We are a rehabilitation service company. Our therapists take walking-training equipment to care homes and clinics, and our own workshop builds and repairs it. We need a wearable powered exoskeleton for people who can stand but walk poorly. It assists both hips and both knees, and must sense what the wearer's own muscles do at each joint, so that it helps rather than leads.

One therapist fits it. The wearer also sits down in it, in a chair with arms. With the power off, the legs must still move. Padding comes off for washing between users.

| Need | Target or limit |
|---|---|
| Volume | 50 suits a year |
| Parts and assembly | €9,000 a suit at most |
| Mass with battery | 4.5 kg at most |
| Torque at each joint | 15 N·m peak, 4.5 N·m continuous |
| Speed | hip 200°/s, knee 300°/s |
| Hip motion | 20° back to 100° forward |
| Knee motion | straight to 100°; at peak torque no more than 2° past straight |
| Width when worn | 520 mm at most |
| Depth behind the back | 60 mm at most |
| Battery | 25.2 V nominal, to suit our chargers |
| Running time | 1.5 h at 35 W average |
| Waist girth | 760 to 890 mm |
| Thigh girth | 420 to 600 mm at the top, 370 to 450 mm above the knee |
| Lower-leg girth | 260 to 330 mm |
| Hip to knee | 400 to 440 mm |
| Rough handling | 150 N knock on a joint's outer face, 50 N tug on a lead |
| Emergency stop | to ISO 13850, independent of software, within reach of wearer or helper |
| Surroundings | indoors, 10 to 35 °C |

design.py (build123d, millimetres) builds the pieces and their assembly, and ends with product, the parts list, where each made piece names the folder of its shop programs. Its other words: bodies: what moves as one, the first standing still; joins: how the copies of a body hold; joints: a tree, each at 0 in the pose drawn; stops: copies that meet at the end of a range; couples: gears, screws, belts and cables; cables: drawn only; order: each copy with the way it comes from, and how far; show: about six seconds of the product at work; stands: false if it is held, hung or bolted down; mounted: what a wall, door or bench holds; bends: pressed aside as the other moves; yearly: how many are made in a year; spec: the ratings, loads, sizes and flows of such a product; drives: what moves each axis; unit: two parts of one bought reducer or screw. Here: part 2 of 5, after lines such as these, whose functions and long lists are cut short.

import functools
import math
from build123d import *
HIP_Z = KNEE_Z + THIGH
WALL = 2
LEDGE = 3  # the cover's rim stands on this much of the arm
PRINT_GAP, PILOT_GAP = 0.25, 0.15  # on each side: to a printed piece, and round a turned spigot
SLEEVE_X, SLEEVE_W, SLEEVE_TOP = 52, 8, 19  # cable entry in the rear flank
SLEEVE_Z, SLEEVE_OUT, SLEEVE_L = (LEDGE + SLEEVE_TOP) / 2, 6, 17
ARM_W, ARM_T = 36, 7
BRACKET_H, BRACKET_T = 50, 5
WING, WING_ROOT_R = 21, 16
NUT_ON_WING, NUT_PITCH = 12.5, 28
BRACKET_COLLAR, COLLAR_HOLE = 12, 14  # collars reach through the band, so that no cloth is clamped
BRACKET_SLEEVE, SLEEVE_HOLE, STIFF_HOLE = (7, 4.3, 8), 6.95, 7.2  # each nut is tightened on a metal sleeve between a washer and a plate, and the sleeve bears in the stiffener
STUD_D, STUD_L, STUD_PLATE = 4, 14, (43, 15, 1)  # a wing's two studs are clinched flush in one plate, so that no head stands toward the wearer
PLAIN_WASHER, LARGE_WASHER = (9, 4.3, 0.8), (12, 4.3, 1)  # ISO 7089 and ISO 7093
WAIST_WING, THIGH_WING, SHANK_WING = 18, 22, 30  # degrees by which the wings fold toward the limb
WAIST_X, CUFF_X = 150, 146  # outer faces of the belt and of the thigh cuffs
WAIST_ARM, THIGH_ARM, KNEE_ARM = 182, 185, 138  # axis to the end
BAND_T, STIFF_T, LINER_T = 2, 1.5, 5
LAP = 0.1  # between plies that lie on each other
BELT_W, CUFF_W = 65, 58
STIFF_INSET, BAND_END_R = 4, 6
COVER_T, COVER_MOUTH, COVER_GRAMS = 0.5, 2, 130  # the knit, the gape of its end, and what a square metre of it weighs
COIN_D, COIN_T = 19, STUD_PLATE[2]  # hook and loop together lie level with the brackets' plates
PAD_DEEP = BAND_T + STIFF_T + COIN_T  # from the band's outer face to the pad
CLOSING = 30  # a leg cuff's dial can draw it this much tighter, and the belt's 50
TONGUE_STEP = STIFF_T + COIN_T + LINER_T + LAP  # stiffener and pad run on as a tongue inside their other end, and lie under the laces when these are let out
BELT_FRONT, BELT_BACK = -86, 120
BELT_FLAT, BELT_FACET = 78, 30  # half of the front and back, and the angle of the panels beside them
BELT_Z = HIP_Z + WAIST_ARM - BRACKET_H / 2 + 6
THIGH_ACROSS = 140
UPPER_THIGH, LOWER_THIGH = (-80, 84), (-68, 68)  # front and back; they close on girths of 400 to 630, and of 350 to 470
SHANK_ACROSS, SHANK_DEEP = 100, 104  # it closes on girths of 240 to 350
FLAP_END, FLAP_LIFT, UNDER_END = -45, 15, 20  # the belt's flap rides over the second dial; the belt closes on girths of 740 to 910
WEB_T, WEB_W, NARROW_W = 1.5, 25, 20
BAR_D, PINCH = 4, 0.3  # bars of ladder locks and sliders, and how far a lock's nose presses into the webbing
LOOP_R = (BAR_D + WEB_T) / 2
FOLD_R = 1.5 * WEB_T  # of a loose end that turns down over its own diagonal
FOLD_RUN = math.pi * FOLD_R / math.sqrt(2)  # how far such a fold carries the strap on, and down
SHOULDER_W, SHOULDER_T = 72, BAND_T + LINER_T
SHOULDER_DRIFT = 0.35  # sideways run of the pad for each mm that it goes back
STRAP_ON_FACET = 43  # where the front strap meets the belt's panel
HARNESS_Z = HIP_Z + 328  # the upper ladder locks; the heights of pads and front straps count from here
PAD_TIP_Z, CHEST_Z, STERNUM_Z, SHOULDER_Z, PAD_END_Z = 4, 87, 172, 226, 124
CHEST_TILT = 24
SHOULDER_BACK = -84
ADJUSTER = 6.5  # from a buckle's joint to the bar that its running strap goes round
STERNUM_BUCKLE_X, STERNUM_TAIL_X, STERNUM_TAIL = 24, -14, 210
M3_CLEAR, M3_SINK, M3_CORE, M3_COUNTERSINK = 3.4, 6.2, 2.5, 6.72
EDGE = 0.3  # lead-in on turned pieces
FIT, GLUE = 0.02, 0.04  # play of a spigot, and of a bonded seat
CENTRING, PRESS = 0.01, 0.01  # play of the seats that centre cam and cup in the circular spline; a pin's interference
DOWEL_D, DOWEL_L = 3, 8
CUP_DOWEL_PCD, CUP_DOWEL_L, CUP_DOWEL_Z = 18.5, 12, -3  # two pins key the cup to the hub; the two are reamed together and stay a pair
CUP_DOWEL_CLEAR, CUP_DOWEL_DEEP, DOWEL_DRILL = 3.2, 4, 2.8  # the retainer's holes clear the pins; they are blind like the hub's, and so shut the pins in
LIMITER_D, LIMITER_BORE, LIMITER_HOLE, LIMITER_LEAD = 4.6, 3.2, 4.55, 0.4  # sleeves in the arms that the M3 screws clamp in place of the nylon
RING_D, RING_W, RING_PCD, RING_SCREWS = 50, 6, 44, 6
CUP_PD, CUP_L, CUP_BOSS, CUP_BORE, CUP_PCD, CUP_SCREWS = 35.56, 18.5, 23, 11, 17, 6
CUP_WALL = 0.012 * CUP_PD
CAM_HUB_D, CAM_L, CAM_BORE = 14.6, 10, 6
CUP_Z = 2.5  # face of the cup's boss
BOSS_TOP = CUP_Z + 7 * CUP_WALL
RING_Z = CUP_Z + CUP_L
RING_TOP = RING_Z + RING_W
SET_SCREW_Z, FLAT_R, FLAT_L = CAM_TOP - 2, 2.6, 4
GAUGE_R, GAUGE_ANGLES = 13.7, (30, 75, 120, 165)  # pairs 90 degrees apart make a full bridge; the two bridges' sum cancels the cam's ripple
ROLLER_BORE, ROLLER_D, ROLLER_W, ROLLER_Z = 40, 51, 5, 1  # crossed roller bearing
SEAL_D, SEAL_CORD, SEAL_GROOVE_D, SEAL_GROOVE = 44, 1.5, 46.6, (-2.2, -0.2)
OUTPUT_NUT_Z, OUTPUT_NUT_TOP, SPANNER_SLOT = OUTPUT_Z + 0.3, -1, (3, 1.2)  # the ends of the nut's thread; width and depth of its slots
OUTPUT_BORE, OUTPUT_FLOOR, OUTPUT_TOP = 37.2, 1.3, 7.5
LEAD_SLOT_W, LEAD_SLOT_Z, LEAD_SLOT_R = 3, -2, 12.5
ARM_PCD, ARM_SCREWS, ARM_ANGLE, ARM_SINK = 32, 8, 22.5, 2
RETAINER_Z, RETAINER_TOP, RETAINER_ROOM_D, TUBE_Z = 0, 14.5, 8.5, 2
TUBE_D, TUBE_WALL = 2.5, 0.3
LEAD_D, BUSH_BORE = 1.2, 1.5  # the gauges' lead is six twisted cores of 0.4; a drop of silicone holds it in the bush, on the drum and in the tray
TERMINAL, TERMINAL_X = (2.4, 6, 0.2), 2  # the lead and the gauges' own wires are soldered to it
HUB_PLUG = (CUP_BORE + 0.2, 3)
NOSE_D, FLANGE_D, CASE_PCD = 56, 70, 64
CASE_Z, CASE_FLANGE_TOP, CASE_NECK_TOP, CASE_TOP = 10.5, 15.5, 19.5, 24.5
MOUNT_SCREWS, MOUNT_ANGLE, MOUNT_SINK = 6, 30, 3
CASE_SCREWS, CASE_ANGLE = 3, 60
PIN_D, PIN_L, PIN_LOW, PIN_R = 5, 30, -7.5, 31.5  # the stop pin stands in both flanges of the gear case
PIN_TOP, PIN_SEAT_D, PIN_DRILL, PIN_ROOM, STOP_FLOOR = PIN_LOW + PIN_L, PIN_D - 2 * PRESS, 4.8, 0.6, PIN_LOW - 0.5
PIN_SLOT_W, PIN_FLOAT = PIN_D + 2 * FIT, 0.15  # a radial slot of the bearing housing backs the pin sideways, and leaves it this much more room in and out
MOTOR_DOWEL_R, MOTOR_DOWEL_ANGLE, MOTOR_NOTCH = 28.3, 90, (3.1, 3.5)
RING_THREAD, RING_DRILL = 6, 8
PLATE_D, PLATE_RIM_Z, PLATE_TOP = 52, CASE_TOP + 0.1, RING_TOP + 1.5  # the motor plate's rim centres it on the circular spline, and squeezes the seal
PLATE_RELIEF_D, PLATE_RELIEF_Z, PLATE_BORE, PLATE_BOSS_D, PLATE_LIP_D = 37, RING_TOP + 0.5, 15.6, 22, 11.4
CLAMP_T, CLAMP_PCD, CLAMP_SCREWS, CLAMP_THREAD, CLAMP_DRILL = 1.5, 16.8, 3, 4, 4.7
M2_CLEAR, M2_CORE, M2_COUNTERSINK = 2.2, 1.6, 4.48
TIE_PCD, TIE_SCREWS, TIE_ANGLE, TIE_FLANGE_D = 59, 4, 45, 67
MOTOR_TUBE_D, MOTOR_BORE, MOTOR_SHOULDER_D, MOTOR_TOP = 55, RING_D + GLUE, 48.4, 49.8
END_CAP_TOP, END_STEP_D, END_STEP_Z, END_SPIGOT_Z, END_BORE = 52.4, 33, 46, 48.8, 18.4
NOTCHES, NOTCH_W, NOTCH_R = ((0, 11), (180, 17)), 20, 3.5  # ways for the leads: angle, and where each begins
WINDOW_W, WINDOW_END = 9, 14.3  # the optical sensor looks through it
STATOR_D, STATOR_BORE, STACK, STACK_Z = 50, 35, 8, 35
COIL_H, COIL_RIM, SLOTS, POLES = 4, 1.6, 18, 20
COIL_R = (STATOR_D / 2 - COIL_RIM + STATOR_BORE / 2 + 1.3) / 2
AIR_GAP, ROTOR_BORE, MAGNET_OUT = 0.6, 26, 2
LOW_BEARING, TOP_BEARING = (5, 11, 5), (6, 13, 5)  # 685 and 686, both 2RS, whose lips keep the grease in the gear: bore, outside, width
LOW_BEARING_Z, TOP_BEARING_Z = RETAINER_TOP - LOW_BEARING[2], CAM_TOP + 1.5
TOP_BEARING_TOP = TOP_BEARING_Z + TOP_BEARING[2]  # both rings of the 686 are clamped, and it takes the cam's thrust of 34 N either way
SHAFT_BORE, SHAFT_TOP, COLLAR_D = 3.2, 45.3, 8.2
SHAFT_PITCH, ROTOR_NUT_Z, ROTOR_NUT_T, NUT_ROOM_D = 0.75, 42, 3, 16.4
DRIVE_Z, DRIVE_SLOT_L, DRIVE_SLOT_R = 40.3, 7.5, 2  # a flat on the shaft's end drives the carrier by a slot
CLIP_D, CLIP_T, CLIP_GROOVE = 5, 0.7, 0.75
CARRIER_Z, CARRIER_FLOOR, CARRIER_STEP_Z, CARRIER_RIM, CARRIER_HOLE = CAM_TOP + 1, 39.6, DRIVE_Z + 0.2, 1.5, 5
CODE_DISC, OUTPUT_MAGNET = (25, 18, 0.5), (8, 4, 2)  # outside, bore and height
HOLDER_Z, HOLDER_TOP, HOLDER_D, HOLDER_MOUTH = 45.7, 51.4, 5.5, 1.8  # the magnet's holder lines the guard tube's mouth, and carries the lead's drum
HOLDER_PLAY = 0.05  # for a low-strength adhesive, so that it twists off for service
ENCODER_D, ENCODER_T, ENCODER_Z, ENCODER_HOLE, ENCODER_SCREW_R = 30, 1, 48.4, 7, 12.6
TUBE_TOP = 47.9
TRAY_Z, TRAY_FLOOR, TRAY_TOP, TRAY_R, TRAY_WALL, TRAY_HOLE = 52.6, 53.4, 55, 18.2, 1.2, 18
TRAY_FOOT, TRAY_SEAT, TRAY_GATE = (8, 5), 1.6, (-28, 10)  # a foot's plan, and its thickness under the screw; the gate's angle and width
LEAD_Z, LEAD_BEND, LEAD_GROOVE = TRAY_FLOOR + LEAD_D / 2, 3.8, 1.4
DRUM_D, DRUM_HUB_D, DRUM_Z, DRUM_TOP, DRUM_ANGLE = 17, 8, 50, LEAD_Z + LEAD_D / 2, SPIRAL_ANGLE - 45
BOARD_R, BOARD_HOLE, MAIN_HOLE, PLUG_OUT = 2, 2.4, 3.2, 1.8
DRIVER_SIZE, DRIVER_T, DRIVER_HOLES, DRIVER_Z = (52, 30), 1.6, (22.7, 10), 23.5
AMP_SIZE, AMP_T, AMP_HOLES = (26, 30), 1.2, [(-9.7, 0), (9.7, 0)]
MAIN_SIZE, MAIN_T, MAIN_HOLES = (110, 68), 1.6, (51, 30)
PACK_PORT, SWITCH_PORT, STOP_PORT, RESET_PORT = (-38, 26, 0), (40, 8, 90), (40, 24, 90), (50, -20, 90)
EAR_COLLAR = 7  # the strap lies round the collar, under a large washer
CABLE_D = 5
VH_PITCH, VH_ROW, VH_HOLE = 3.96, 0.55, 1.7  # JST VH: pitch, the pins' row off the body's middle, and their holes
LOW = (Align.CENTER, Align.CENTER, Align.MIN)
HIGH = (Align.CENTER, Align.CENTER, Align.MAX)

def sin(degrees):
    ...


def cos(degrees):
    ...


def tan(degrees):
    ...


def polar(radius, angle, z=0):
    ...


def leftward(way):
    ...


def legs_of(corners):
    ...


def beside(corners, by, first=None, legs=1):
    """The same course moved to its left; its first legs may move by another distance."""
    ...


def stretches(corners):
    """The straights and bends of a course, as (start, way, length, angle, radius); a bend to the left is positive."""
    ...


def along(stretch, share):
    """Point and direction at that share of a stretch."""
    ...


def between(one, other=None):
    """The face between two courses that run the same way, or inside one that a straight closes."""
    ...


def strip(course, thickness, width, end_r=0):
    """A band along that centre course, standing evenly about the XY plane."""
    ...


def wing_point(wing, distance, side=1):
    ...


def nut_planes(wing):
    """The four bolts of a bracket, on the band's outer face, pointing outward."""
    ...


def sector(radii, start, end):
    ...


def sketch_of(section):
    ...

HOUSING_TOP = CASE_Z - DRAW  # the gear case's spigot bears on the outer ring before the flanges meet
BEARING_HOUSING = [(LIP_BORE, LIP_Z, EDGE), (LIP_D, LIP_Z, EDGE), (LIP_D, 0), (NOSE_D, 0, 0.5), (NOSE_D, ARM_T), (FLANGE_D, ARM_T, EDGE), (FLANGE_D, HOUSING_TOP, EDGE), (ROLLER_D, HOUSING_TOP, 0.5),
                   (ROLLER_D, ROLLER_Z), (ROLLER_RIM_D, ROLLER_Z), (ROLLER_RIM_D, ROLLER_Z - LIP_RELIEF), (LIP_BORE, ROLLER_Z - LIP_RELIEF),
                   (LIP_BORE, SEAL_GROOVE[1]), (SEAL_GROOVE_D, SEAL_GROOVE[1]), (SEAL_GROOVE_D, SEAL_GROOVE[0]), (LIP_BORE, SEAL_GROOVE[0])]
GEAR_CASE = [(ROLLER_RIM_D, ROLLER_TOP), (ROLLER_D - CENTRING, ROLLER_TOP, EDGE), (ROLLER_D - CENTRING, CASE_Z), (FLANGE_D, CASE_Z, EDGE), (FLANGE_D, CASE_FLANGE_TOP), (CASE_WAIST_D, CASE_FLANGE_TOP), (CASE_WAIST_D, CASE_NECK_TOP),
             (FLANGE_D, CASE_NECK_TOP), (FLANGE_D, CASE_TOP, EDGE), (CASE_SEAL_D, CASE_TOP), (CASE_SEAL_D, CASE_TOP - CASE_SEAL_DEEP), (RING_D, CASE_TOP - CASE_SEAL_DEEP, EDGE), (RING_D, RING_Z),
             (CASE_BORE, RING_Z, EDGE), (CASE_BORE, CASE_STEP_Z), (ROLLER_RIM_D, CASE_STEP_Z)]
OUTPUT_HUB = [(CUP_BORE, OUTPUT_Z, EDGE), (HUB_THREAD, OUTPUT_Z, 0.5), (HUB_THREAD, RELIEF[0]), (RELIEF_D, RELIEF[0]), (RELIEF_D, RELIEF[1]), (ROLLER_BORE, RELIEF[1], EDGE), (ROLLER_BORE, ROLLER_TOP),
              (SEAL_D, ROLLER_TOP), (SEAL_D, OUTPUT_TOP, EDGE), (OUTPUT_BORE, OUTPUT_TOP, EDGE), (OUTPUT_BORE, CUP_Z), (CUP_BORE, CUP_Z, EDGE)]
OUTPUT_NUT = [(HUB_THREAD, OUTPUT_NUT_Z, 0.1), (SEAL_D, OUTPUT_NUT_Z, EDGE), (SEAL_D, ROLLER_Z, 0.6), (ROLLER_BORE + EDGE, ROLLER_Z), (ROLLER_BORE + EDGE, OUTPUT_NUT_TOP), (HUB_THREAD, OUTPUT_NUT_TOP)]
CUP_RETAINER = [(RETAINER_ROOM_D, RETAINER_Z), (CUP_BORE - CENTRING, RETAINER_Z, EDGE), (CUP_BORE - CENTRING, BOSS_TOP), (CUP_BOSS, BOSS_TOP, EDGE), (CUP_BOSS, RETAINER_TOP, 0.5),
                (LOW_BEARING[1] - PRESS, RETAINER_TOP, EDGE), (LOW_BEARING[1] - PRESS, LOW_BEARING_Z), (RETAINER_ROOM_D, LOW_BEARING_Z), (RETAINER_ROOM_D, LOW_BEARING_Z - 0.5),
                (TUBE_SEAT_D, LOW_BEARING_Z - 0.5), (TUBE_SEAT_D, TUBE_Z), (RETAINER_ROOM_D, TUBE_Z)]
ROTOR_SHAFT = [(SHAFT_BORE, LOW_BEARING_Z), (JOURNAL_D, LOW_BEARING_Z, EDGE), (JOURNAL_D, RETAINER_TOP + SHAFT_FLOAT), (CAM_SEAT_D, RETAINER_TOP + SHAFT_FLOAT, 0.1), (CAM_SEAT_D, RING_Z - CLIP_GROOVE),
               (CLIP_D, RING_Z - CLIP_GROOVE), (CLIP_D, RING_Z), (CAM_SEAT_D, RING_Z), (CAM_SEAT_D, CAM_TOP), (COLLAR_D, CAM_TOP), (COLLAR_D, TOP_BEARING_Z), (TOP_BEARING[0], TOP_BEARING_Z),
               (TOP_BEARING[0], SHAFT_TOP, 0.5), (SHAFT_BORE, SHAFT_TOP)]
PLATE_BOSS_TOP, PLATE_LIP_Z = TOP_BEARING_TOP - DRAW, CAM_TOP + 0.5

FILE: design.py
MOTOR_PLATE = [(RING_D, PLATE_RIM_Z, EDGE), (PLATE_D - FIT, PLATE_RIM_Z), (PLATE_D - FIT, PLATE_TOP, EDGE), (PLATE_BOSS_D, PLATE_TOP), (PLATE_BOSS_D, PLATE_BOSS_TOP, EDGE), (TOP_BEARING[1], PLATE_BOSS_TOP, EDGE),
               (TOP_BEARING[1], TOP_BEARING_Z), (PLATE_LIP_D, TOP_BEARING_Z), (PLATE_LIP_D, PLATE_LIP_Z), (PLATE_BORE, PLATE_LIP_Z), (PLATE_BORE, PLATE_RELIEF_Z), (PLATE_RELIEF_D, PLATE_RELIEF_Z),
               (PLATE_RELIEF_D, RING_TOP), (RING_D, RING_TOP)]
ROTOR_Z = STACK_Z - MAGNET_OUT
ROTOR_TOP = STACK_Z + STACK + MAGNET_OUT
DISC_Z, CARRIER_BORE, BELL_D = ROTOR_TOP - CODE_DISC[2], TOP_BEARING[0] + CENTRING, ROTOR_BORE - 2 * CARRIER_RIM
ROTOR_CARRIER = [(CARRIER_BORE, TOP_BEARING_TOP, 0.2), (BELL_D, TOP_BEARING_TOP), (BELL_D, CARRIER_Z, EDGE), (ROTOR_BORE + 2, CARRIER_Z, EDGE), (ROTOR_BORE + 2, ROTOR_Z), (ROTOR_BORE - GLUE, ROTOR_Z),
                 (ROTOR_BORE - GLUE, DISC_Z, EDGE), (CODE_DISC[1] - FIT, DISC_Z), (CODE_DISC[1] - FIT, ROTOR_TOP, 0.1), (NUT_ROOM_D, ROTOR_TOP, 0.1), (NUT_ROOM_D, ROTOR_NUT_Z), (CARRIER_HOLE, ROTOR_NUT_Z),
                 (CARRIER_HOLE, CARRIER_STEP_Z), (CARRIER_BORE, CARRIER_STEP_Z)]
MOTOR_HOUSING = [(PLATE_D, CASE_TOP, EDGE), (MOTOR_TUBE_D, CASE_TOP, EDGE), (MOTOR_TUBE_D, MOTOR_TOP, EDGE), (MOTOR_SHOULDER_D, MOTOR_TOP, EDGE), (MOTOR_SHOULDER_D, STACK_Z + STACK), (MOTOR_BORE, STACK_Z + STACK),
                 (MOTOR_BORE, PLATE_TOP + 0.2, EDGE), (PLATE_D, PLATE_TOP + 0.2)]
END_CAP = [(END_BORE, END_STEP_Z, EDGE), (END_STEP_D, END_STEP_Z, EDGE), (END_STEP_D, END_SPIGOT_Z), (MOTOR_SHOULDER_D - FIT, END_SPIGOT_Z, EDGE), (MOTOR_SHOULDER_D - FIT, MOTOR_TOP), (TIE_FLANGE_D, MOTOR_TOP, EDGE),
           (TIE_FLANGE_D, END_CAP_TOP), (ENCODER_D + 0.6, END_CAP_TOP, EDGE), (ENCODER_D + 0.6, ENCODER_Z), (END_BORE, ENCODER_Z, EDGE)]
HOLDER_BORE, TUBE_BORE = TUBE_D + HOLDER_PLAY, TUBE_D - 2 * TUBE_WALL
MAGNET_HOLDER = [(HOLDER_BORE, HOLDER_Z, 0.15), (OUTPUT_MAGNET[1] - GLUE, HOLDER_Z, 0.15), (OUTPUT_MAGNET[1] - GLUE, TUBE_TOP), (HOLDER_D, TUBE_TOP), (HOLDER_D, HOLDER_TOP),
                 (HOLDER_MOUTH, HOLDER_TOP, EDGE), (HOLDER_MOUTH, TUBE_TOP), (HOLDER_BORE, TUBE_TOP)]


def circle_of(pcd, count, start=0):
    return [polar(pcd / 2, start + 360 * k / count) for k in range(count)]


MOUNT_HOLES, CASE_HOLES, PIN_HOLE = circle_of(CASE_PCD, MOUNT_SCREWS, MOUNT_ANGLE), circle_of(CASE_PCD, CASE_SCREWS, CASE_ANGLE), [polar(PIN_R, 0)]
RING_HOLES, TIE_HOLES = circle_of(RING_PCD, RING_SCREWS), circle_of(TIE_PCD, TIE_SCREWS, TIE_ANGLE)
CUP_HOLES, ARM_HOLES, ENCODER_HOLES = circle_of(CUP_PCD, CUP_SCREWS), circle_of(ARM_PCD, ARM_SCREWS, ARM_ANGLE), circle_of(2 * ENCODER_SCREW_R, 2, 90)
CLAMP_HOLES, HUB_DOWEL, MOTOR_DOWEL = circle_of(CLAMP_PCD, CLAMP_SCREWS), [polar(ARM_PCD / 2, 0)], [polar(MOTOR_DOWEL_R, MOTOR_DOWEL_ANGLE)]
CUP_DOWELS = circle_of(CUP_DOWEL_PCD, 2, 90)


def make_bearing_housing():
    with BuildPart() as housing:
        revolve(sketch_of(BEARING_HOUSING), Axis.Z)
        with Locations(*MOUNT_HOLES, *CASE_HOLES):
            Hole(M3_CLEAR / 2)
        with BuildSketch(Plane.XY.offset(ARM_T)):  # the gear case's spigot centres the housing, and the stop pin only clocks it
            with Locations(*PIN_HOLE):
                SlotCenterToCenter(2 * PIN_FLOAT, PIN_SLOT_W)
        extrude(amount=HOUSING_TOP - ARM_T, mode=Mode.SUBTRACT)
    return housing.part


def make_gear_case():
    with BuildPart() as case:
        revolve(sketch_of(GEAR_CASE), Axis.Z)
        with Locations(*MOUNT_HOLES, *CASE_HOLES):  # M3
            Hole(3 / 2, CASE_FLANGE_TOP)
        with Locations(*PIN_HOLE):  # reamed to the pin's depth; a drift reaches the pin through the floor
            Cylinder(PIN_SEAT_D / 2, PIN_TOP, align=LOW, mode=Mode.SUBTRACT)
            Cylinder(PIN_DRILL / 2, PIN_TOP + PIN_ROOM, align=LOW, mode=Mode.SUBTRACT)
            with Locations((0, 0, PIN_TOP + PIN_ROOM)):
                Cone(PIN_DRILL / 2, 0, PIN_DRILL / 2 * tan(20), align=LOW, mode=Mode.SUBTRACT)
            Hole(M3_CORE / 2)
        with Locations((0, 0, CASE_TOP)):
            with Locations(*MOTOR_DOWEL):
                Hole((DOWEL_D - PRESS) / 2, CASE_TOP - CASE_NECK_TOP)
            with Locations(*TIE_HOLES):  # M3
                Hole(3 / 2, CASE_TOP - CASE_NECK_TOP)
        with Locations((0, 0, RING_Z)):
            with Locations(*RING_HOLES):  # M3, blind
                Cylinder(3 / 2, RING_THREAD, align=HIGH, mode=Mode.SUBTRACT)
                Cylinder(M3_CORE / 2, RING_DRILL, align=HIGH, mode=Mode.SUBTRACT)
    return case.part


def dowel_seat(d, depth):
    """A blind reamed hole along Z, with the drill's end beyond it."""
    with BuildPart() as seat:
        Cylinder(d / 2, depth, align=LOW)
        Cylinder(DOWEL_DRILL / 2, depth + PIN_ROOM, align=LOW)
        with Locations((0, 0, depth + PIN_ROOM)):
            Cone(DOWEL_DRILL / 2, 0, DOWEL_DRILL / 2 * tan(20), align=LOW)
    return seat.part


def make_output_hub():
    with BuildPart() as hub:
        revolve(sketch_of(OUTPUT_HUB), Axis.Z)
        with BuildSketch(Plane.XY.offset(OUTPUT_FLOOR)):  # room for the gauges
            Circle(OUTPUT_BORE / 2)
            Circle(CUP_BOSS / 2, mode=Mode.SUBTRACT)
        extrude(amount=CUP_Z - OUTPUT_FLOOR, mode=Mode.SUBTRACT)
        with BuildSketch(Plane.XY.offset(LEAD_SLOT_Z)):  # and for their wires
            SlotCenterPoint(polar(LEAD_SLOT_R / 2, GAUGE_ANGLES[0]), polar(LEAD_SLOT_R, GAUGE_ANGLES[0]), LEAD_SLOT_W)
        extrude(amount=CUP_Z - LEAD_SLOT_Z, mode=Mode.SUBTRACT)
        with Locations(*CUP_HOLES):
            Hole(M3_CLEAR / 2)
        with Locations(*ARM_HOLES):  # M3
            Hole(3 / 2)
        with Locations(*HUB_DOWEL):
            Hole((DOWEL_D - PRESS) / 2)
        with Locations(*[hole + (0, 0, CUP_Z) for hole in CUP_DOWELS]):
            add(dowel_seat(DOWEL_D - 2 * PRESS, CUP_Z - CUP_DOWEL_Z), rotation=(180, 0, 0), mode=Mode.SUBTRACT)
    return hub.part


def make_output_nut():
    """It clamps the output bearing's inner ring on the hub, and the output seal runs on it."""
    with BuildPart() as nut:
        revolve(sketch_of(OUTPUT_NUT), Axis.Z)
        with Locations((0, 0, OUTPUT_NUT_Z)):  # slots for a pin spanner
            Box(2 * SEAL_D, *SPANNER_SLOT, align=LOW, mode=Mode.SUBTRACT)
    return nut.part


def make_cup_retainer():
    with BuildPart() as retainer:
        revolve(sketch_of(CUP_RETAINER), Axis.Z)
        with Locations(*CUP_HOLES):  # M3
            Hole(3 / 2)
        with Locations(*[hole + (0, 0, BOSS_TOP) for hole in CUP_DOWELS]):
            Cylinder(CUP_DOWEL_CLEAR / 2, CUP_DOWEL_DEEP, align=LOW, mode=Mode.SUBTRACT)
            with Locations((0, 0, CUP_DOWEL_DEEP)):
                Cone(CUP_DOWEL_CLEAR / 2, 0, CUP_DOWEL_CLEAR / 2 * tan(20), align=LOW, mode=Mode.SUBTRACT)
    return retainer.part


def make_rotor_shaft():
    with BuildPart() as shaft:
        revolve(sketch_of(ROTOR_SHAFT), Axis.Z)
        with Locations((FLAT_R, 0, SET_SCREW_Z - 0.5)):  # flat for the cam's set screw
            Box(2, CAM_BORE, FLAT_L, align=(Align.MIN, Align.CENTER, Align.CENTER), mode=Mode.SUBTRACT)
        with Locations((FLAT_R, 0, DRIVE_Z - EDGE)):  # and for the carrier
            Box(2, CAM_BORE, 2 * FLAT_L, align=(Align.MIN, Align.CENTER, Align.MIN), mode=Mode.SUBTRACT)
    return shaft.part


def make_rotor_carrier():
    with BuildPart() as carrier:
        revolve(sketch_of(ROTOR_CARRIER), Axis.Z)
        with BuildSketch(Plane.XY.offset(TOP_BEARING_TOP)):  # room for the bearing's clamp, round the nose that bears on the inner ring
            Circle(BELL_D / 2)
            Circle(COLLAR_D / 2, mode=Mode.SUBTRACT)
        extrude(amount=CARRIER_FLOOR - TOP_BEARING_TOP, mode=Mode.SUBTRACT)
        with BuildSketch(Plane.XY.offset(DRIVE_Z)):
            with Locations((FLAT_R + FIT, 0)):
                RectangleRounded(FLAT_R + FIT + CARRIER_BORE / 2, DRIVE_SLOT_L, DRIVE_SLOT_R, align=(Align.MAX, Align.CENTER))
        extrude(amount=ROTOR_NUT_Z - DRIVE_Z, mode=Mode.SUBTRACT)
    return carrier.part


def make_motor_housing():
    with BuildPart() as housing:
        revolve(sketch_of(MOTOR_HOUSING), Axis.Z)
        with Locations(Rot(0, 0, MOTOR_DOWEL_ANGLE) * Pos(MOTOR_TUBE_D / 2, 0, CASE_TOP)):  # notch for the dowel; the stator is bonded in to it, in a jig
            Box(8, *MOTOR_NOTCH, align=LOW, mode=Mode.SUBTRACT)
    return housing.part


def make_end_cap():
    with BuildPart() as cap:
        revolve(sketch_of(END_CAP), Axis.Z)
        for angle, start in NOTCHES:
            with BuildSketch(Plane.XY.offset(ENCODER_Z)):
                with Locations(Rot(0, 0, angle) * Pos(start + 15, 0)):
                    RectangleRounded(30, NOTCH_W, NOTCH_R)
            extrude(amount=END_CAP_TOP - ENCODER_Z, mode=Mode.SUBTRACT)
        with BuildSketch(Plane.XY.offset(END_STEP_Z)):
            RectangleRounded(WINDOW_END, WINDOW_W, NOTCH_R, align=(Align.MAX, Align.CENTER))
        extrude(amount=ENCODER_Z - END_STEP_Z, mode=Mode.SUBTRACT)
        with Locations((0, 0, END_CAP_TOP)):
            with Locations(*TIE_HOLES):
                CounterSinkHole(M3_CLEAR / 2, M3_COUNTERSINK / 2, counter_sink_angle=90)
        with Locations(*ENCODER_HOLES):  # M2
            Hole(2 / 2)
    return cap.part


def make_motor_plate():
    """It closes the gear's room, and carries the bearing that locates the rotor."""
    with BuildPart() as plate:
        revolve(sketch_of(MOTOR_PLATE), Axis.Z)
        with Locations(*RING_HOLES):
            Hole(M3_CLEAR / 2)
        with Locations((0, 0, PLATE_BOSS_TOP)):
            with Locations(*CLAMP_HOLES):  # M2, blind
                Cylinder(2 / 2, CLAMP_THREAD, align=HIGH, mode=Mode.SUBTRACT)
                Cylinder(M2_CORE / 2, CLAMP_DRILL, align=HIGH, mode=Mode.SUBTRACT)
    return plate.part


def make_bearing_clamp():
    with BuildPart() as clamp:
        Cylinder(PLATE_BOSS_D / 2, CLAMP_T, align=LOW)
        Hole(PLATE_LIP_D / 2)
        with Locations((0, 0, CLAMP_T)):
            with Locations(*CLAMP_HOLES):
                CounterSinkHole(M2_CLEAR / 2, M2_COUNTERSINK / 2, counter_sink_angle=90)
    return clamp.part


def make_hub_plug():
    with BuildPart() as plug:
        Cylinder(HUB_PLUG[0] / 2, HUB_PLUG[1], align=LOW)
    return plug.part


def make_magnet_holder():
    with BuildPart() as holder:
        revolve(sketch_of(MAGNET_HOLDER), Axis.Z)
    return holder.part


def make_lead_guide():
    """The tray of the lead's spiral. It stands on the encoder board's two screws, and the cap is its lid."""
    board_top, outside = ENCODER_Z + ENCODER_T, 2 * (TRAY_R + TRAY_WALL)
    with BuildPart() as guide:
        revolve(sketch_of([(TRAY_HOLE, TRAY_Z), (outside, TRAY_Z), (outside, TRAY_TOP, EDGE), (2 * TRAY_R, TRAY_TOP), (2 * TRAY_R, TRAY_FLOOR), (TRAY_HOLE, TRAY_FLOOR)]), Axis.Z)
        with BuildSketch(Plane.XY.offset(board_top)):
            with GridLocations(0, 2 * ENCODER_SCREW_R - 1, 1, 2):
                RectangleRounded(*TRAY_FOOT, 1)
        extrude(amount=TRAY_Z - board_top)
        with BuildSketch(Plane.XY.offset(board_top + TRAY_SEAT)):  # the screws' heads lie under the floor
            with GridLocations(0, 2 * ENCODER_SCREW_R + 1, 1, 2):
                SlotCenterToCenter(1, 4.3, rotation=90)
        extrude(amount=TRAY_TOP - board_top, mode=Mode.SUBTRACT)
        with Locations(*[hole + (0, 0, board_top) for hole in ENCODER_HOLES]):
            Hole(BOARD_HOLE / 2)
        with Locations(Rot(0, 0, TRAY_GATE[0]) * Pos(TRAY_R, 0, TRAY_FLOOR)):
            Box(4 * TRAY_WALL, TRAY_GATE[1], TRAY_TOP - TRAY_Z, align=LOW, mode=Mode.SUBTRACT)
    return guide.part


def make_lead_drum():
    """Its open groove takes the lead out of the tube's mouth, over a saddle and round onto its rim."""
    inner, outer = LEAD_BEND - LEAD_GROOVE / 2, LEAD_BEND + LEAD_GROOVE / 2
    with BuildPart() as drum:
        revolve(sketch_of([(HOLDER_D + 2 * PILOT_GAP, DRUM_Z), (DRUM_HUB_D, DRUM_Z), (DRUM_HUB_D, TRAY_Z), (DRUM_D, TRAY_Z, EDGE), (DRUM_D, DRUM_TOP), (HOLDER_MOUTH, DRUM_TOP),
                           (HOLDER_MOUTH, HOLDER_TOP), (HOLDER_D + 2 * PILOT_GAP, HOLDER_TOP)]), Axis.Z)
        with BuildSketch(Plane.XZ.rotated((0, 0, DRUM_ANGLE))):
            with Locations((LEAD_BEND, LEAD_Z - LEAD_BEND)):
                with Locations((0, HOLDER_TOP + LEAD_BEND - LEAD_Z)):
                    Rectangle(LEAD_BEND, outer, align=(Align.MAX, Align.MIN))
                Circle(LEAD_BEND - LEAD_D / 2, mode=Mode.SUBTRACT)
        extrude(amount=LEAD_GROOVE / 2, both=True, mode=Mode.SUBTRACT)
        with BuildSketch(Plane.XY.offset(TRAY_FLOOR).rotated((0, 0, DRUM_ANGLE))):
            with Locations((LEAD_BEND, LEAD_BEND)):
                add(sector((inner, outer), -90, 45))
        extrude(amount=2 * LEAD_D, mode=Mode.SUBTRACT)
    return drum.part


def make_lead_bush():
    with BuildPart() as bush:
        Cylinder(RETAINER_ROOM_D / 2, TUBE_Z - RETAINER_Z, align=LOW)
        Hole(BUSH_BORE / 2)
    return bush.part


def make_guard_tube():
    with BuildPart() as tube:
        Cylinder(TUBE_D / 2, TUBE_TOP - TUBE_Z, align=LOW)
        Hole(TUBE_BORE / 2)
    return tube.part


def make_encoder_board():
    with BuildPart() as board:
        Cylinder(ENCODER_D / 2, ENCODER_T, align=LOW)
        Hole(ENCODER_HOLE / 2)
        with Locations(*ENCODER_HOLES):
            Hole(M2_CLEAR / 2)
    return board.part


def board(size, thickness, holes, hole_d):
    with BuildPart() as bare:
        with BuildSketch():
            RectangleRounded(*size, BOARD_R)
            with Locations(*holes):
                Circle(hole_d / 2, mode=Mode.SUBTRACT)
        extrude(amount=thickness)
    return bare.part


def four(half):
    return [(x * half[0], y * half[1]) for x in (-1, 1) for y in (-1, 1)]


def make_driver_board():
    return board(DRIVER_SIZE, DRIVER_T, four(DRIVER_HOLES), BOARD_HOLE)


def make_amplifier_board():
    return board(AMP_SIZE, AMP_T, AMP_HOLES, BOARD_HOLE)


def make_main_board():
    with BuildPart() as main:
        add(board(MAIN_SIZE, MAIN_T, four(MAIN_HOLES), MAIN_HOLE))
        for (x, y, turn), pins in ((PACK_PORT, 3), (SWITCH_PORT, 2)):
            with Locations(Pos(x, y) * Rot(0, 0, turn) * Pos(0, VH_ROW)):
                with GridLocations(VH_PITCH, 0, pins, 1):
                    Hole(VH_HOLE / 2)
    return main.part


# Bought parts of the drive

def make_circular_spline():
    with BuildPart() as ring:
        Cylinder(RING_D / 2, RING_W, align=LOW)
        chamfer(ring.edges().filter_by(GeomType.CIRCLE), 0.5)
        Hole(0.501 * CUP_PD)  # the fine teeth are drawn as a smooth face
        with Locations(*RING_HOLES):
            Hole(3.5 / 2)
    return ring.part


def make_flexspline():
    r, t, low, boss = 0.4965 * CUP_PD, CUP_WALL, -CUP_L, CUP_BOSS / 2
    with BuildPart() as cup:
        with BuildSketch(Plane.XZ):
            Polygon((CUP_BORE / 2, low), (boss, low), (boss, low + t / 2), (r - 4 * t, low + t / 2), (r - t / 2, low + 4 * t), (r - t / 2, -t), (r, 0), (r, RING_W), (r - 1.5 * t, RING_W), (r - 1.5 * t, low + 4.5 * t),
                    (r - 4.5 * t, low + 1.5 * t), (boss, low + 1.5 * t), (boss, low + 7 * t), (CUP_BORE / 2 + EDGE, low + 7 * t), (CUP_BORE / 2, low + 7 * t - EDGE), align=None)
        revolve(axis=Axis.Z)
        with Locations(*CUP_HOLES):
            Hole(3.5 / 2)
        with Locations(*CUP_DOWELS):
            Hole((DOWEL_D + CENTRING) / 2)
    return cup.part


def make_wave_generator():
    ball, track = 0.07 * CUP_PD, 0.41 * CUP_PD
    with BuildPart() as cam:
        Cylinder(0.475 * CUP_PD, RING_W - 0.3, align=LOW)  # its ellipse of a few tenths is drawn round
        with BuildSketch(Plane.XY.offset(RING_W / 2)):  # the flexible bearing's balls show between its races
            Circle(track + 0.4 * ball)
            Circle(track - 0.4 * ball, mode=Mode.SUBTRACT)
        extrude(amount=RING_W, mode=Mode.SUBTRACT)
        with Locations((0, 0, RING_W / 2)):
            with PolarLocations(track, 23):
                Sphere(ball / 2)
        Cylinder(CAM_HUB_D / 2, CAM_L, align=LOW)
        with Locations((0, 0, CAM_L)):
            CounterSinkHole(CAM_BORE / 2, CAM_BORE / 2 + EDGE, counter_sink_angle=90)
        with Locations(*[Location((0, 0, SET_SCREW_Z - RING_Z), turn) for turn in ((0, 90, 0), (90, 0, 0))]):
            Cylinder(3 / 2, CAM_HUB_D, align=LOW, mode=Mode.SUBTRACT)
    return cam.part


def make_strain_gauge():
    with BuildPart() as gauge:
        with BuildSketch():
            for angle in (45, -45):  # a crossed pair
                Rectangle(4.2, 1.2, rotation=angle)
        extrude(amount=-0.15)
    return gauge.part

def make_output_bearing_outer_ring():
    pitch, roller, middle = (ROLLER_BORE + ROLLER_D) / 2, 1.4, ROLLER_W / 2
    with BuildPart() as ring:
        revolve(sketch_of([(pitch + 0.5, 0), (ROLLER_D, 0, EDGE), (ROLLER_D, ROLLER_W, EDGE), (pitch + 0.5, ROLLER_W), (pitch + 0.5, middle + roller), (pitch + 0.5 + 2 * roller, middle), (pitch + 0.5, middle - roller)]), Axis.Z)
    return ring.part


def make_output_bearing_inner_ring():
    pitch, roller, middle = (ROLLER_BORE + ROLLER_D) / 2, 1.4, ROLLER_W / 2
    with BuildPart() as ring:  # the row of crossed rollers is drawn as one ridge
        revolve(sketch_of([(ROLLER_BORE, 0, EDGE), (pitch - 0.5, 0), (pitch - 0.5, middle - roller), (pitch + 0.4, middle - roller), (pitch + 0.4 + 2 * roller, middle), (pitch + 0.4, middle + roller),
                           (pitch - 0.5, middle + roller), (pitch - 0.5, ROLLER_W), (ROLLER_BORE, ROLLER_W, EDGE)]), Axis.Z)
    return ring.part


def bearing_ring(size, outer):
    bore, outside, width = size
    split = bore + 0.32 * (outside - bore)
    with BuildPart() as ring:
        revolve(sketch_of([(split + 0.1, 0), (outside, 0, EDGE), (outside, width, EDGE), (split + 0.1, width)] if outer else [(bore, 0, 0.2), (split, 0), (split, width), (bore, width, 0.2)]), Axis.Z)
    return ring.part


def make_gauge_terminal():
    with BuildPart() as terminal:
        Box(*TERMINAL, align=HIGH)
    return terminal.part


def make_stator_stack():
    with BuildPart() as stack:
        revolve(sketch_of([(STATOR_BORE, 0), (STATOR_D, 0, 0.2), (STATOR_D, STACK, 0.2), (STATOR_BORE, STACK)]), Axis.Z)
        with PolarLocations(STATOR_BORE / 2, SLOTS):  # slot mouths between the teeth
            Box(2.4, 1.2, STACK, align=LOW, mode=Mode.SUBTRACT)
    return stack.part


def make_stator_windings():
    outer, inner = STATOR_D - 2 * COIL_RIM, STATOR_BORE + 2.6
    with BuildPart() as windings:
        for root, end in ((0, -COIL_H), (STACK, STACK + COIL_H)):
            revolve(sketch_of([(inner, root), (outer, root), (outer, end, 1.2), (inner, end, 1.2)]), Axis.Z)
            with Locations((0, 0, end)):
                with PolarLocations(COIL_R, SLOTS):  # between the coils
                    Box((outer - inner) / 2 + 2, 0.8, 1.5 * COIL_H, mode=Mode.SUBTRACT)
    return windings.part


def make_hall_board():
    top = STACK + COIL_H
    with BuildPart() as sensors:
        with BuildSketch(Plane.XY.offset(top)):
            Circle(COIL_R + 2)
            Circle(STATOR_BORE / 2 + 0.4, mode=Mode.SUBTRACT)
            Rectangle(STATOR_D, STATOR_D, align=(Align.MAX, Align.CENTER), mode=Mode.SUBTRACT)
        extrude(amount=1.2)
        with Locations((0, 0, STACK + 0.2)):  # three sensors reach down beside the magnets' ends
            with PolarLocations(STATOR_BORE / 2 + 0.65, 3, -240 / POLES, 720 / POLES):
                Box(1, 2.8, COIL_H + 0.6, align=LOW)
        with Locations((COIL_R, 0, top)):
            with GridLocations(0, 1.4, 1, 6):
                Box(1.2, 1.2, 2.5, align=LOW)
    return sensors.part


def make_rotor():
    outer, tall = STATOR_BORE / 2 - AIR_GAP, ROTOR_TOP - ROTOR_Z
    with BuildPart() as rotor:
        with Locations((0, 0, STACK / 2)):
            Cylinder(outer, tall)
            Cylinder(ROTOR_BORE / 2, tall, mode=Mode.SUBTRACT)
            with PolarLocations(outer, POLES):  # between the magnets
                Box((outer - ROTOR_BORE / 2) * 1.1, 0.5, tall, mode=Mode.SUBTRACT)
    return rotor.part


def plain_ring(outside, bore, high):
    with BuildPart() as ring:
        Cylinder(outside / 2, high, align=LOW)
        Hole(bore / 2)
    return ring.part


def make_code_disc():
    return plain_ring(*CODE_DISC)


def make_output_encoder_magnet():
    return plain_ring(*OUTPUT_MAGNET)


def limiter(length):
    return plain_ring(LIMITER_D, LIMITER_BORE, length)  # it is set in hot; its knurl, 0.5 larger, is left off


def make_bracket_sleeve():
    return plain_ring(*BRACKET_SLEEVE)  # it is set in hot too; the knurl on its outer half is left off


def make_bracket_plate():
    with BuildPart() as plate:
        with BuildSketch():
            SlotOverall(*STUD_PLATE[:2])
            with GridLocations(NUT_PITCH, 0, 2, 1):
                Circle(STUD_D / 2, mode=Mode.SUBTRACT)
        extrude(amount=STUD_PLATE[2])
    return plate.part


def make_bracket_stud():
    with BuildPart() as stud:  # its head sinks into the plate, and is left off
        Cylinder(STUD_D / 2, STUD_L, align=LOW)
        chamfer(stud.edges().sort_by(Axis.Z)[-1], 0.45)
    return stud.part


def o_ring(bore, cord):
    with BuildPart() as ring:
        Torus((bore + cord) / 2, cord / 2)
    return ring.part


def dowel(d, length):
    with BuildPart() as pin:
        Cylinder(d / 2, length, align=LOW)
        chamfer(pin.edges().filter_by(GeomType.CIRCLE), d / 10)
    return pin.part


def make_rotor_nut():  # ISO 4035
    with BuildPart() as nut:
        with BuildSketch():
            RegularPolygon(10 / 2, 6, major_radius=False)
        extrude(amount=ROTOR_NUT_T)
        revolve(sketch_of([(TOP_BEARING[0], 0), (11.6, 0, 0.7), (11.6, ROTOR_NUT_T, 0.7), (TOP_BEARING[0], ROTOR_NUT_T)]), Axis.Z, mode=Mode.INTERSECT)
    return nut.part


def make_shaft_clip():
    with BuildPart() as clip:
        Cylinder(11 / 2, CLIP_T, align=LOW)
        Hole(CLIP_D / 2)
        with BuildSketch():
            Polygon((0, 2.1), (1.4, 2.1), (6, 3.6), (6, -3.6), (1.4, -2.1), (0, -2.1), align=None)
        extrude(amount=CLIP_T, dir=(0, 0, 1), mode=Mode.SUBTRACT)
    return clip.part


def make_cable_sleeve():
    """Right-angle strain relief, moulded on the joint's cable; its neck lies in the cover's notch."""
    with BuildPart() as sleeve:
        Box(SLEEVE_W, SLEEVE_TOP - LEDGE, WALL + PRINT_GAP, align=HIGH)
        Box(SLEEVE_W + 5, SLEEVE_TOP - LEDGE, 1.5, align=LOW)
        with Locations((0, 0, -WALL - PRINT_GAP)):
            Box(SLEEVE_W + 4, 2 * (SLEEVE_Z - ARM_T), 1.5, align=HIGH)
        Cylinder(4.4, SLEEVE_OUT, align=LOW)
        with Locations(Location((0, 0, SLEEVE_OUT), (0, 90, 0))):
            Sphere(4.5)
            Cone(4.3, 3.2, SLEEVE_L, align=LOW)
            Cylinder(CABLE_D / 2, SLEEVE_L, align=LOW, mode=Mode.SUBTRACT)
            Sphere(CABLE_D / 2 + 0.6, mode=Mode.SUBTRACT)
        with Locations((0, 0, SLEEVE_OUT)):
            Cylinder(CABLE_D / 2, 2 * SLEEVE_OUT, align=HIGH, mode=Mode.SUBTRACT)
    return sleeve.part


def side_connector(width, back, mouth, high):
    """A board socket with its plug in place; the leads leave toward +Y."""
    with BuildPart() as connector:
        with Locations((0, -back, 0)):
            Box(width, back + mouth, high, align=(Align.CENTER, Align.MIN, Align.MIN))
        with Locations((0, mouth, 0.3)):
            Box(width - 1.6, PLUG_OUT, high - 0.5, align=(Align.CENTER, Align.MIN, Align.MIN))
    return connector.part


def top_connector(width, deep, high, plug):
    """An upright board socket with its plug in place."""
    with BuildPart() as connector:
        Box(width, deep, high, align=LOW)
        Box(width - 1.6, deep - 0.8, high + plug, align=LOW)
    return connector.part


# Standard screws: the head bears on z = 0, the shank points down

def screw(d, length, head, tip=0):
    """head: its section from the bearing face up, and the hexagon's width and depth."""
    section, key, deep = head
    with BuildPart() as bolt:
        revolve(sketch_of([(0, -length), (0.2 * d if tip else 0.76 * d, -length), (d, (tip or 0.12 * d) - length), *section, (0, section[-1][1])]), Axis.Z)
        with BuildSketch(Plane.XY.offset(section[-1][1])):
            if tip:  # cross recess
                Rectangle(key, key / 4)
                Rectangle(key / 4, key)
            else:
                RegularPolygon(key / 2, 6, major_radius=False)
        extrude(amount=-deep, mode=Mode.SUBTRACT)
    return bolt.part


def cap_screw(d, length):  # ISO 4762
    across, key = {2: (3.8, 1.5), 3: (5.5, 2.5)}[d]
    return screw(d, length, ([(d, 0), (across, 0), (across, d, 0.1 * d)], key, 0.55 * d))


def button_screw(d, length):  # ISO 7380
    return screw(d, length, ([(d, 0), (1.9 * d, 0), (1.9 * d, 0.08 * d), (1.6 * d, 0.33 * d), (0.95 * d, 0.55 * d)], {3: 2, 4: 2.5}[d], 0.35 * d))


def countersunk_screw(d, length):  # ISO 10642
    across, key = {2: (M2_COUNTERSINK, 1.3), 3: (M3_COUNTERSINK, 2)}[d]
    return screw(d, length, ([(d, (d - across) / 2), (across, 0)], key, 0.55 * key))


def set_screw(d, length):  # ISO 4026
    return screw(d, length, ([(d, 0)], 1.5, 1.5))


def tapping_screw(d, length):
    return screw(d, length, ([(d, 0), (1.9 * d, 0), (1.9 * d, 0.48 * d), (1.25 * d, 0.83 * d)], d, 0.5 * d), tip=0.8 * d)


# Belt and cuffs. Each outline is the band's outer face; it runs from the flap's end, past the bracket, round the limb and under the flap.

def thigh_outline(front, back):
    inner = -THIGH_ACROSS
    front_x, back_x = (-(abs(y) - ARM_W / 2) * tan(THIGH_WING) for y in (front, back))
    return [(inner + 48, front), (front_x, front, 44), (0, -ARM_W / 2, WING_ROOT_R), (0, ARM_W / 2, WING_ROOT_R), (back_x, back, 44), (inner, back, 64), (inner, front, 48), (front_x - 34, front)]


def shank_outline():
    front, inner, diagonal = -SHANK_DEEP / 2, -SHANK_ACROSS, 42
    x = -(SHANK_DEEP - ARM_W) / 2 * tan(SHANK_WING)
    half = [(x, front, 30), (0, -ARM_W / 2, WING_ROOT_R)]
    return [(inner + 8, front + diagonal - 8), (inner + diagonal, front, 26), *half, *[(c[0], -c[1], c[2]) for c in reversed(half)], (inner, -front, 44), (inner, front + diagonal, 26), (inner + diagonal - 11, front + 11)]


def belt_corner(y):
    """Where the belt's front or back panel meets the line of the bracket's wing."""
    run = (abs(y) - ARM_W / 2 - (WAIST_X - BELT_FLAT) * tan(BELT_FACET)) / (cos(WAIST_WING) - sin(WAIST_WING) * tan(BELT_FACET))
    x, across = wing_point(WAIST_WING, run, math.copysign(1, y))
    return WAIST_X + x, across


def belt_half():
    return [(BELT_FLAT, BELT_FRONT, 70), (*belt_corner(BELT_FRONT), 30), (WAIST_X, -ARM_W / 2, WING_ROOT_R), (WAIST_X, ARM_W / 2, WING_ROOT_R), (*belt_corner(BELT_BACK), 50), (BELT_FLAT, BELT_BACK, 70)]


def belt_outline():
    return [(FLAP_END, BELT_FRONT - FLAP_LIFT), *belt_half(), *[(-x, y, r) for x, y, r in reversed(belt_half())], (UNDER_END, BELT_FRONT)]


def band_course(outline, thickness=BAND_T):
    return beside(outline, thickness / 2, -thickness / 2 - LAP)


def lining_course(outline, depth, tongue):
    """A layer inside the band. tongue: how many corners its tongue turns."""
    points, ways = legs_of(outline)
    last = stretches(outline)[-1 - 2 * tongue]
    tip = along(last, 1 - min(20 / last[2], 0.8))[0]
    return beside([(tip.X, tip.Y), *outline[-1 - tongue:-1], *outline[1:-1], tuple(points[-1] - ways[-1] * (CLOSING - 5))[:2]], depth, depth + TONGUE_STEP, tongue + 1)


def belt_bolts():
    down = BELT_Z - HIP_Z - WAIST_ARM + BRACKET_H / 2
    return [Plane(Pos(side * WAIST_X, 0, -down) * Rot(0, 90 - side * 90, 0) * Location(p)) for side in (1, -1) for p in nut_planes(WAIST_WING)]


# outline, width, bolts, and the corners that the tongue turns
CUFFS = {"waist": (belt_outline(), BELT_W, belt_bolts(), 1), "upper_thigh": (thigh_outline(*UPPER_THIGH), CUFF_W, nut_planes(THIGH_WING), 2),
         "thigh": (thigh_outline(*LOWER_THIGH), CUFF_W, nut_planes(THIGH_WING), 1), "shank": (shank_outline(), CUFF_W, nut_planes(SHANK_WING), 2)}
COIN_STRETCHES = {"waist": (2, 8, 14, 20, 26), "upper_thigh": (2, 4, 8, 14), "thigh": (0, 2, 6, 12), "shank": (4, 10, 14)}  # the straights of each stiffener that carry a coin


def cover_course(cuff):
    outline, _, _, tongue = CUFFS[cuff]
    return lining_course(outline, PAD_DEEP + LINER_T / 2, tongue)


def layer(cuff, kind):
    """Course, thickness, width, radius of the ends, and holes (plane, diameter) of one layer of a cuff."""
    outline, width, bolts, tongue = CUFFS[cuff]
    if kind == "band":
        return band_course(outline), BAND_T, width, BAND_END_R, [(p, COLLAR_HOLE) for p in bolts]
    if kind == "stiffener":
        return lining_course(outline, BAND_T + STIFF_T / 2, tongue), STIFF_T, width - 2 * STIFF_INSET, BAND_END_R, [(p, STIFF_HOLE) for p in bolts]
    course = cover_course(cuff)
    points, ways = legs_of(course)
    inside = [tuple(points[0] + ways[0] * COVER_T)[:2], *course[1:-1], tuple(points[-1] - ways[-1] * COVER_T)[:2]]
    return inside, LINER_T - 2 * COVER_T, width - 2 * COVER_T, BAND_END_R - COVER_T, []


def strap(course, thickness, width, end_r=0, holes=()):
    with BuildPart() as piece:
        add(strip(course, thickness, width, end_r))
        for plane, diameter in holes:
            with Locations(plane):
                Cylinder(diameter / 2, 22, mode=Mode.SUBTRACT)
    return piece.part


def with_tail(course, thickness, width, end_r, holes, tail, over, down):
    """A strap whose loose end turns over its own diagonal, to the left (over = 1) or right, and then runs along the course `tail` toward Z = down."""
    way = legs_of(course)[1][-1]
    end = Plane(Vector(course[-1]) + way * width / 2, x_dir=way)
    crease, across, half = Vector(1, 0, down).normalized(), Vector(1, 0, -down).normalized(), width / 2

    def turned(angle):
        outward = across * sin(angle) - Vector(0, over) * cos(angle)
        return Plane(crease * FOLD_R * math.radians(angle) + (outward + Vector(0, over)) * FOLD_R, x_dir=crease, z_dir=crease.cross(outward))

    with BuildPart() as piece:
        add(strap(course, thickness, width, end_r, holes))
        for angle in (0, 180):
            with BuildSketch(Plane(end.from_local_coords(turned(angle).origin), x_dir=way, z_dir=-leftward(way))):
                Polygon((-half, -down * half), (half, down * half), (-half, down * half), align=None)
            extrude(amount=thickness / 2, both=True)
        loft([end * Face.make_rect(width * math.sqrt(2), thickness, turned(angle)) for angle in range(0, 181, 15)])
        add(end * (Plane(turned(180).origin, x_dir=(0, 0, down), z_dir=(down, 0, 0)) * strip(tail, thickness, width)))
    return piece.part


# Harness. The front straps lie square to the belt's panels: N runs outward from the body's axis, A across.

FACET_N = BELT_FLAT * sin(BELT_FACET) - BELT_FRONT * cos(BELT_FACET)
FACET_A = BELT_FLAT * cos(BELT_FACET) + BELT_FRONT * sin(BELT_FACET) + STRAP_ON_FACET
STRAP_N = FACET_N + WEB_T / 2 + LAP
PAD_N = STRAP_N - WEB_T / 2 - SHOULDER_T / 2
SHOULDER_COURSE = [(PAD_N, PAD_TIP_Z), (PAD_N, CHEST_Z, 60), (PAD_N - (SHOULDER_Z - CHEST_Z) * tan(CHEST_TILT), SHOULDER_Z, 45), (SHOULDER_BACK, SHOULDER_Z, 58), (SHOULDER_BACK, PAD_END_Z)]
PAD_TIP = (55, 15)  # the taper at the front: 0.45 of the first is its length before its corners are rounded, and the second is the half width at its end
PAD_END = (40, 25)  # and at the back
SHOULDER_COINS = ((0, 0.4), (2, 0.5), (4, 0.5), (6, 0.25))  # the straights of a shoulder pad that carry a coin, and where on each
ANCHOR_BOLTS, ANCHOR_Z = 26, PAD_END_Z + 14


def harness_plane(side, across=0):
    """X is N, Y is up; the wearer's left is side 1."""
    return Plane((side * cos(BELT_FACET) * across, sin(BELT_FACET) * across, HARNESS_Z), x_dir=(side * sin(BELT_FACET), -cos(BELT_FACET), 0), z_dir=(-cos(BELT_FACET), -side * sin(BELT_FACET), 0))


def pad_across(n):
    """The middle of the left shoulder pad, as a Z of its harness plane."""
    return -FACET_A - SHOULDER_DRIFT * (PAD_N - n)


def pad_plane(stretch, share):
    """On the centre sheet of the left shoulder pad: X along it, Y across, Z outward."""
    point, way = along(stretch, share)
    return Plane((point.X, point.Y, pad_across(point.X)), x_dir=way, z_dir=-leftward(way))


def pad_end_outline(length, taper, half):
    """Half of the outline of a shoulder pad's straight end, from its root at 0."""
    return [(0, SHOULDER_W / 2), (length - taper * 0.45, SHOULDER_W / 2, 45 if half < 20 else 20), (length, half, 0), (length, 0)]


# the layers of a shoulder strap: how far each lies outside the centre sheet, its thickness, its holes at the anchor, and how far its edge is set in
SHOULDER_LAYERS = {"strap": (LINER_T / 2, BAND_T, EAR_COLLAR + 0.5), "pad": (-BAND_T / 2 - COIN_T, LINER_T - 2 * COVER_T, LARGE_WASHER[0] + 1 + 2 * COVER_T, COVER_T),
                   "pad cover": (-BAND_T / 2 - COIN_T, LINER_T, LARGE_WASHER[0] + 1)}


def shoulder_layer(out, thickness, hole, inset=0):
    first, *middle, last = stretches(SHOULDER_COURSE)
    with BuildPart() as ply:
        for stretch in middle:
            planes = [pad_plane(stretch, k / 8).offset(out) for k in (range(9) if stretch[3] else (0, 8))]
            loft([Face.make_rect(SHOULDER_W - 2 * inset, thickness, Plane(p.origin, x_dir=p.y_dir, z_dir=p.x_dir)) for p in planes])
        for stretch, share, way, shape in ((first, 1, -1, PAD_TIP), (last, 0, 1, PAD_END)):
            root, half = pad_plane(stretch, share).offset(out), pad_end_outline(stretch[2], *shape)[:-1]
            whole = half + [(c[0], -c[1], *c[2:]) for c in reversed(half)]
            extrude(Plane(root.origin, x_dir=root.x_dir * way, z_dir=root.z_dir) * between(beside(whole, -inset)), thickness / 2, both=True)
        with Locations(*anchor_planes()):
            Cylinder(hole / 2, 2 * SHOULDER_T, mode=Mode.SUBTRACT)
    return ply.part


def make_left_shoulder_strap():
    return shoulder_layer(*SHOULDER_LAYERS["strap"])


def make_right_shoulder_strap():
    return mirror(make_left_shoulder_strap(), Plane.XY)


def make_left_shoulder_pad():
    return shoulder_layer(*SHOULDER_LAYERS["pad"])


def make_right_shoulder_pad():
    return mirror(make_left_shoulder_pad(), Plane.XY)


def make_left_shoulder_pad_cover():
    with BuildPart() as tube:
        add(shoulder_layer(*SHOULDER_LAYERS["pad cover"]))
        add(make_left_shoulder_pad(), mode=Mode.SUBTRACT)
        with Locations(pad_plane(stretches(SHOULDER_COURSE)[0], 0).offset(SHOULDER_LAYERS["pad cover"][0])):  # its mouth is at the front tip
            Box(4 * COVER_T, PAD_TIP[1], COVER_MOUTH, mode=Mode.SUBTRACT)
    return tube.part


def make_right_shoulder_pad_cover():
    return mirror(make_left_shoulder_pad_cover(), Plane.XY)


def anchor_planes(side=1):
    """The bolts at the back end of a shoulder pad, on its centre sheet, pointing backward."""
    return [Plane((SHOULDER_BACK, ANCHOR_Z, side * (pad_across(SHOULDER_BACK) + k * ANCHOR_BOLTS / 2)), x_dir=(0, 1, 0), z_dir=(-1, 0, 0)) for k in (-1, 1)]


def on_pad(stretch, share, side=1):
    """A place on the outer face of a shoulder pad."""
    p = pad_plane(stretch, share).offset(SHOULDER_T / 2)
    return Location(harness_plane(side)) * Location(Plane((p.origin.X, p.origin.Y, side * p.origin.Z), x_dir=p.x_dir, z_dir=p.z_dir))


CHEST, PAD_TOP = stretches(SHOULDER_COURSE)[2], stretches(SHOULDER_COURSE)[4]
POCKET_L, POCKET_T, POCKET_AT, REFLECTOR_L, REFLECTOR_T, REFLECTOR_AT = 56, 3, 0.28, 13, 1, 0.94
HEM_W, HEM_T, BAND_TAB = 5, 1, (9, 25)  # the pocket's two hems, and the tab in the middle of the reflective band


def drift(run):
    """How far the chest part of the left shoulder pad moves sideways along that run."""
    return SHOULDER_DRIFT * sin(CHEST_TILT) * run


def patch_outline(length):
    """A patch that spans the chest part of the left shoulder pad."""
    lean = drift(length / 2)
    return [(-length / 2, lean - SHOULDER_W / 2), (length / 2, -lean - SHOULDER_W / 2), (length / 2, SHOULDER_W / 2 - lean), (-length / 2, SHOULDER_W / 2 + lean)]


def patch(length, thickness):
    with BuildPart() as piece:
        with BuildSketch():
            Polygon(*patch_outline(length), align=None)
        extrude(amount=thickness)
    return piece.part


def make_shoulder_pocket():
    return patch(POCKET_L, POCKET_T)


def make_reflective_band():
    return patch(REFLECTOR_L, REFLECTOR_T)


def make_pocket_hem():
    return patch(HEM_W, HEM_T)


def make_band_tab():
    with BuildPart() as tab:
        with BuildSketch():
            RectangleRounded(*BAND_TAB, 1)
        extrude(amount=WEB_T)
    return tab.part


def looped(bar, way, back=34):
    """The end of a strap that runs along X: round the bar at that X, and back onto itself."""
    turn = bar + way * LOOP_R
    return [(turn, 0, LOOP_R), (turn, 2 * LOOP_R, LOOP_R), (bar - way * 6, 2 * LOOP_R, 4), (bar - way * 14, WEB_T + LAP, 4), (bar - way * back, WEB_T + LAP)]


def threaded(lock, tail):
    """The end of a strap that is set in a ladder lock: round its middle bar, and back under its nose, which pinches both plies."""
    turn = lock + LOOP_R
    return [(turn, 0, LOOP_R), (turn, 2 * LOOP_R, LOOP_R), (lock - 2.5, 2 * LOOP_R, 2.5), (lock - 7.5, WEB_T + LAP, 2.5), (lock - tail, WEB_T + LAP)]


def oval(length):
    """A strap sewn to a loop round two bars that far apart, the first at X = 0."""
    wide = LOOP_R + (WEB_T + LAP) / 2  # the first turn takes in the lapped ply
    left, right = -LOOP_R, length + LOOP_R + 0.1
    return [(length / 2 - 8, -WEB_T - LAP), (right, -WEB_T - LAP, wide), (right, 2 * LOOP_R, wide), (left, 2 * LOOP_R, LOOP_R), (left, 0, LOOP_R), (length / 2 + 5, 0)]


def flipped(course, x=1, y=0):
    """The course mirrored in X (x = -1), and laid off outward from a front at that Y."""
    return [(x * c[0], y - c[1], *c[2:]) for c in course]


BELLY_BUCKLE = dict(strap=WEB_W, width=32, thick=9, length=52, socket=33, slot=3.4, bar=2.8, wall=1.5, mouth=6)
CHEST_BUCKLE = dict(strap=NARROW_W, width=26, thick=7.5, length=42, socket=27, slot=3.2, bar=2.8, wall=1.3, mouth=5)


def buckle_bars(buckle):
    """From a closed buckle's middle to the bar of its socket, and to that of its plug's adjuster."""
    return buckle["length"] / 2 - buckle["bar"] / 2, buckle["socket"] - buckle["length"] / 2 + ADJUSTER


def belly_course(end):
    """One half, from its end at the buckle round to the back plate."""
    round_body = beside([(0, BELT_FRONT), *belt_half(), (BELT_FLAT - 50, BELT_BACK)], WEB_T / 2)
    return flipped(reversed(end), -1, round_body[0][1]) + round_body[1:]


# The chest strap lies on the slope of the chest, between two sliders on the pads' inner edges.
CHEST_FOLD = math.degrees(math.asin(sin(BELT_FACET) * cos(CHEST_TILT)))
SLIDER_BAR = 13  # from the slider's foot in to its bar


def slider_place(side):
    """The foot of a slider: X runs outward along the chest strap, Z away from the chest."""
    pad = Plane(on_pad(CHEST, (STERNUM_Z - CHEST[0].Y) / (CHEST[2] * cos(CHEST_TILT))))
    foot = pad.from_local_coords((0, SHOULDER_W / 2 - 2, 0))
    return Plane((side * foot.X, foot.Y, foot.Z), x_dir=(side, 0, 0), z_dir=(0, pad.z_dir.Y, pad.z_dir.Z))


SLIDER_X = slider_place(1).origin.X - SLIDER_BAR
BUCKLE_BAR, BUCKLE_ADJUSTER = buckle_bars(CHEST_BUCKLE)
CHEST_SLOPE = math.degrees(math.asin(slider_place(1).z_dir.Z))


def on_chest(x, out=0):
    """On the chest strap's centre line: X along it, Y away from the chest."""
    p = slider_place(1)
    return Plane(Vector(x, p.origin.Y, p.origin.Z) + p.z_dir * (BAR_D / 2 + out), x_dir=(1, 0, 0), z_dir=-p.y_dir)


def long_chest_strap():
    """From its loop on the right slider through the buckle's adjuster and back; its loose end hangs down the chest, and is hemmed."""
    bar, slope = STERNUM_BUCKLE_X - BUCKLE_ADJUSTER, 65
    drop = STERNUM_TAIL - (slope + FOLD_RUN) * cos(CHEST_SLOPE)
    course = [*reversed(looped(-SLIDER_X, -1, 22)), *threaded(bar, bar - STERNUM_TAIL_X - FOLD_RUN - NARROW_W / 2)]
    way = polar(1, -CHEST_SLOPE)
    hem = [(*tuple(Vector(slope, 0) + way * (drop - back) + leftward(way) * out)[:2], *radius)
           for back, out, *radius in ((0, 0, FOLD_R), (0, 2 * FOLD_R, FOLD_R), (4.5, 2 * FOLD_R, 4), (10, WEB_T + LAP, 4), (17, WEB_T + LAP))]
    return course, WEB_T, NARROW_W, 0, [], [(NARROW_W / 2, 0), (slope, 0, 90), *hem], -1, 1
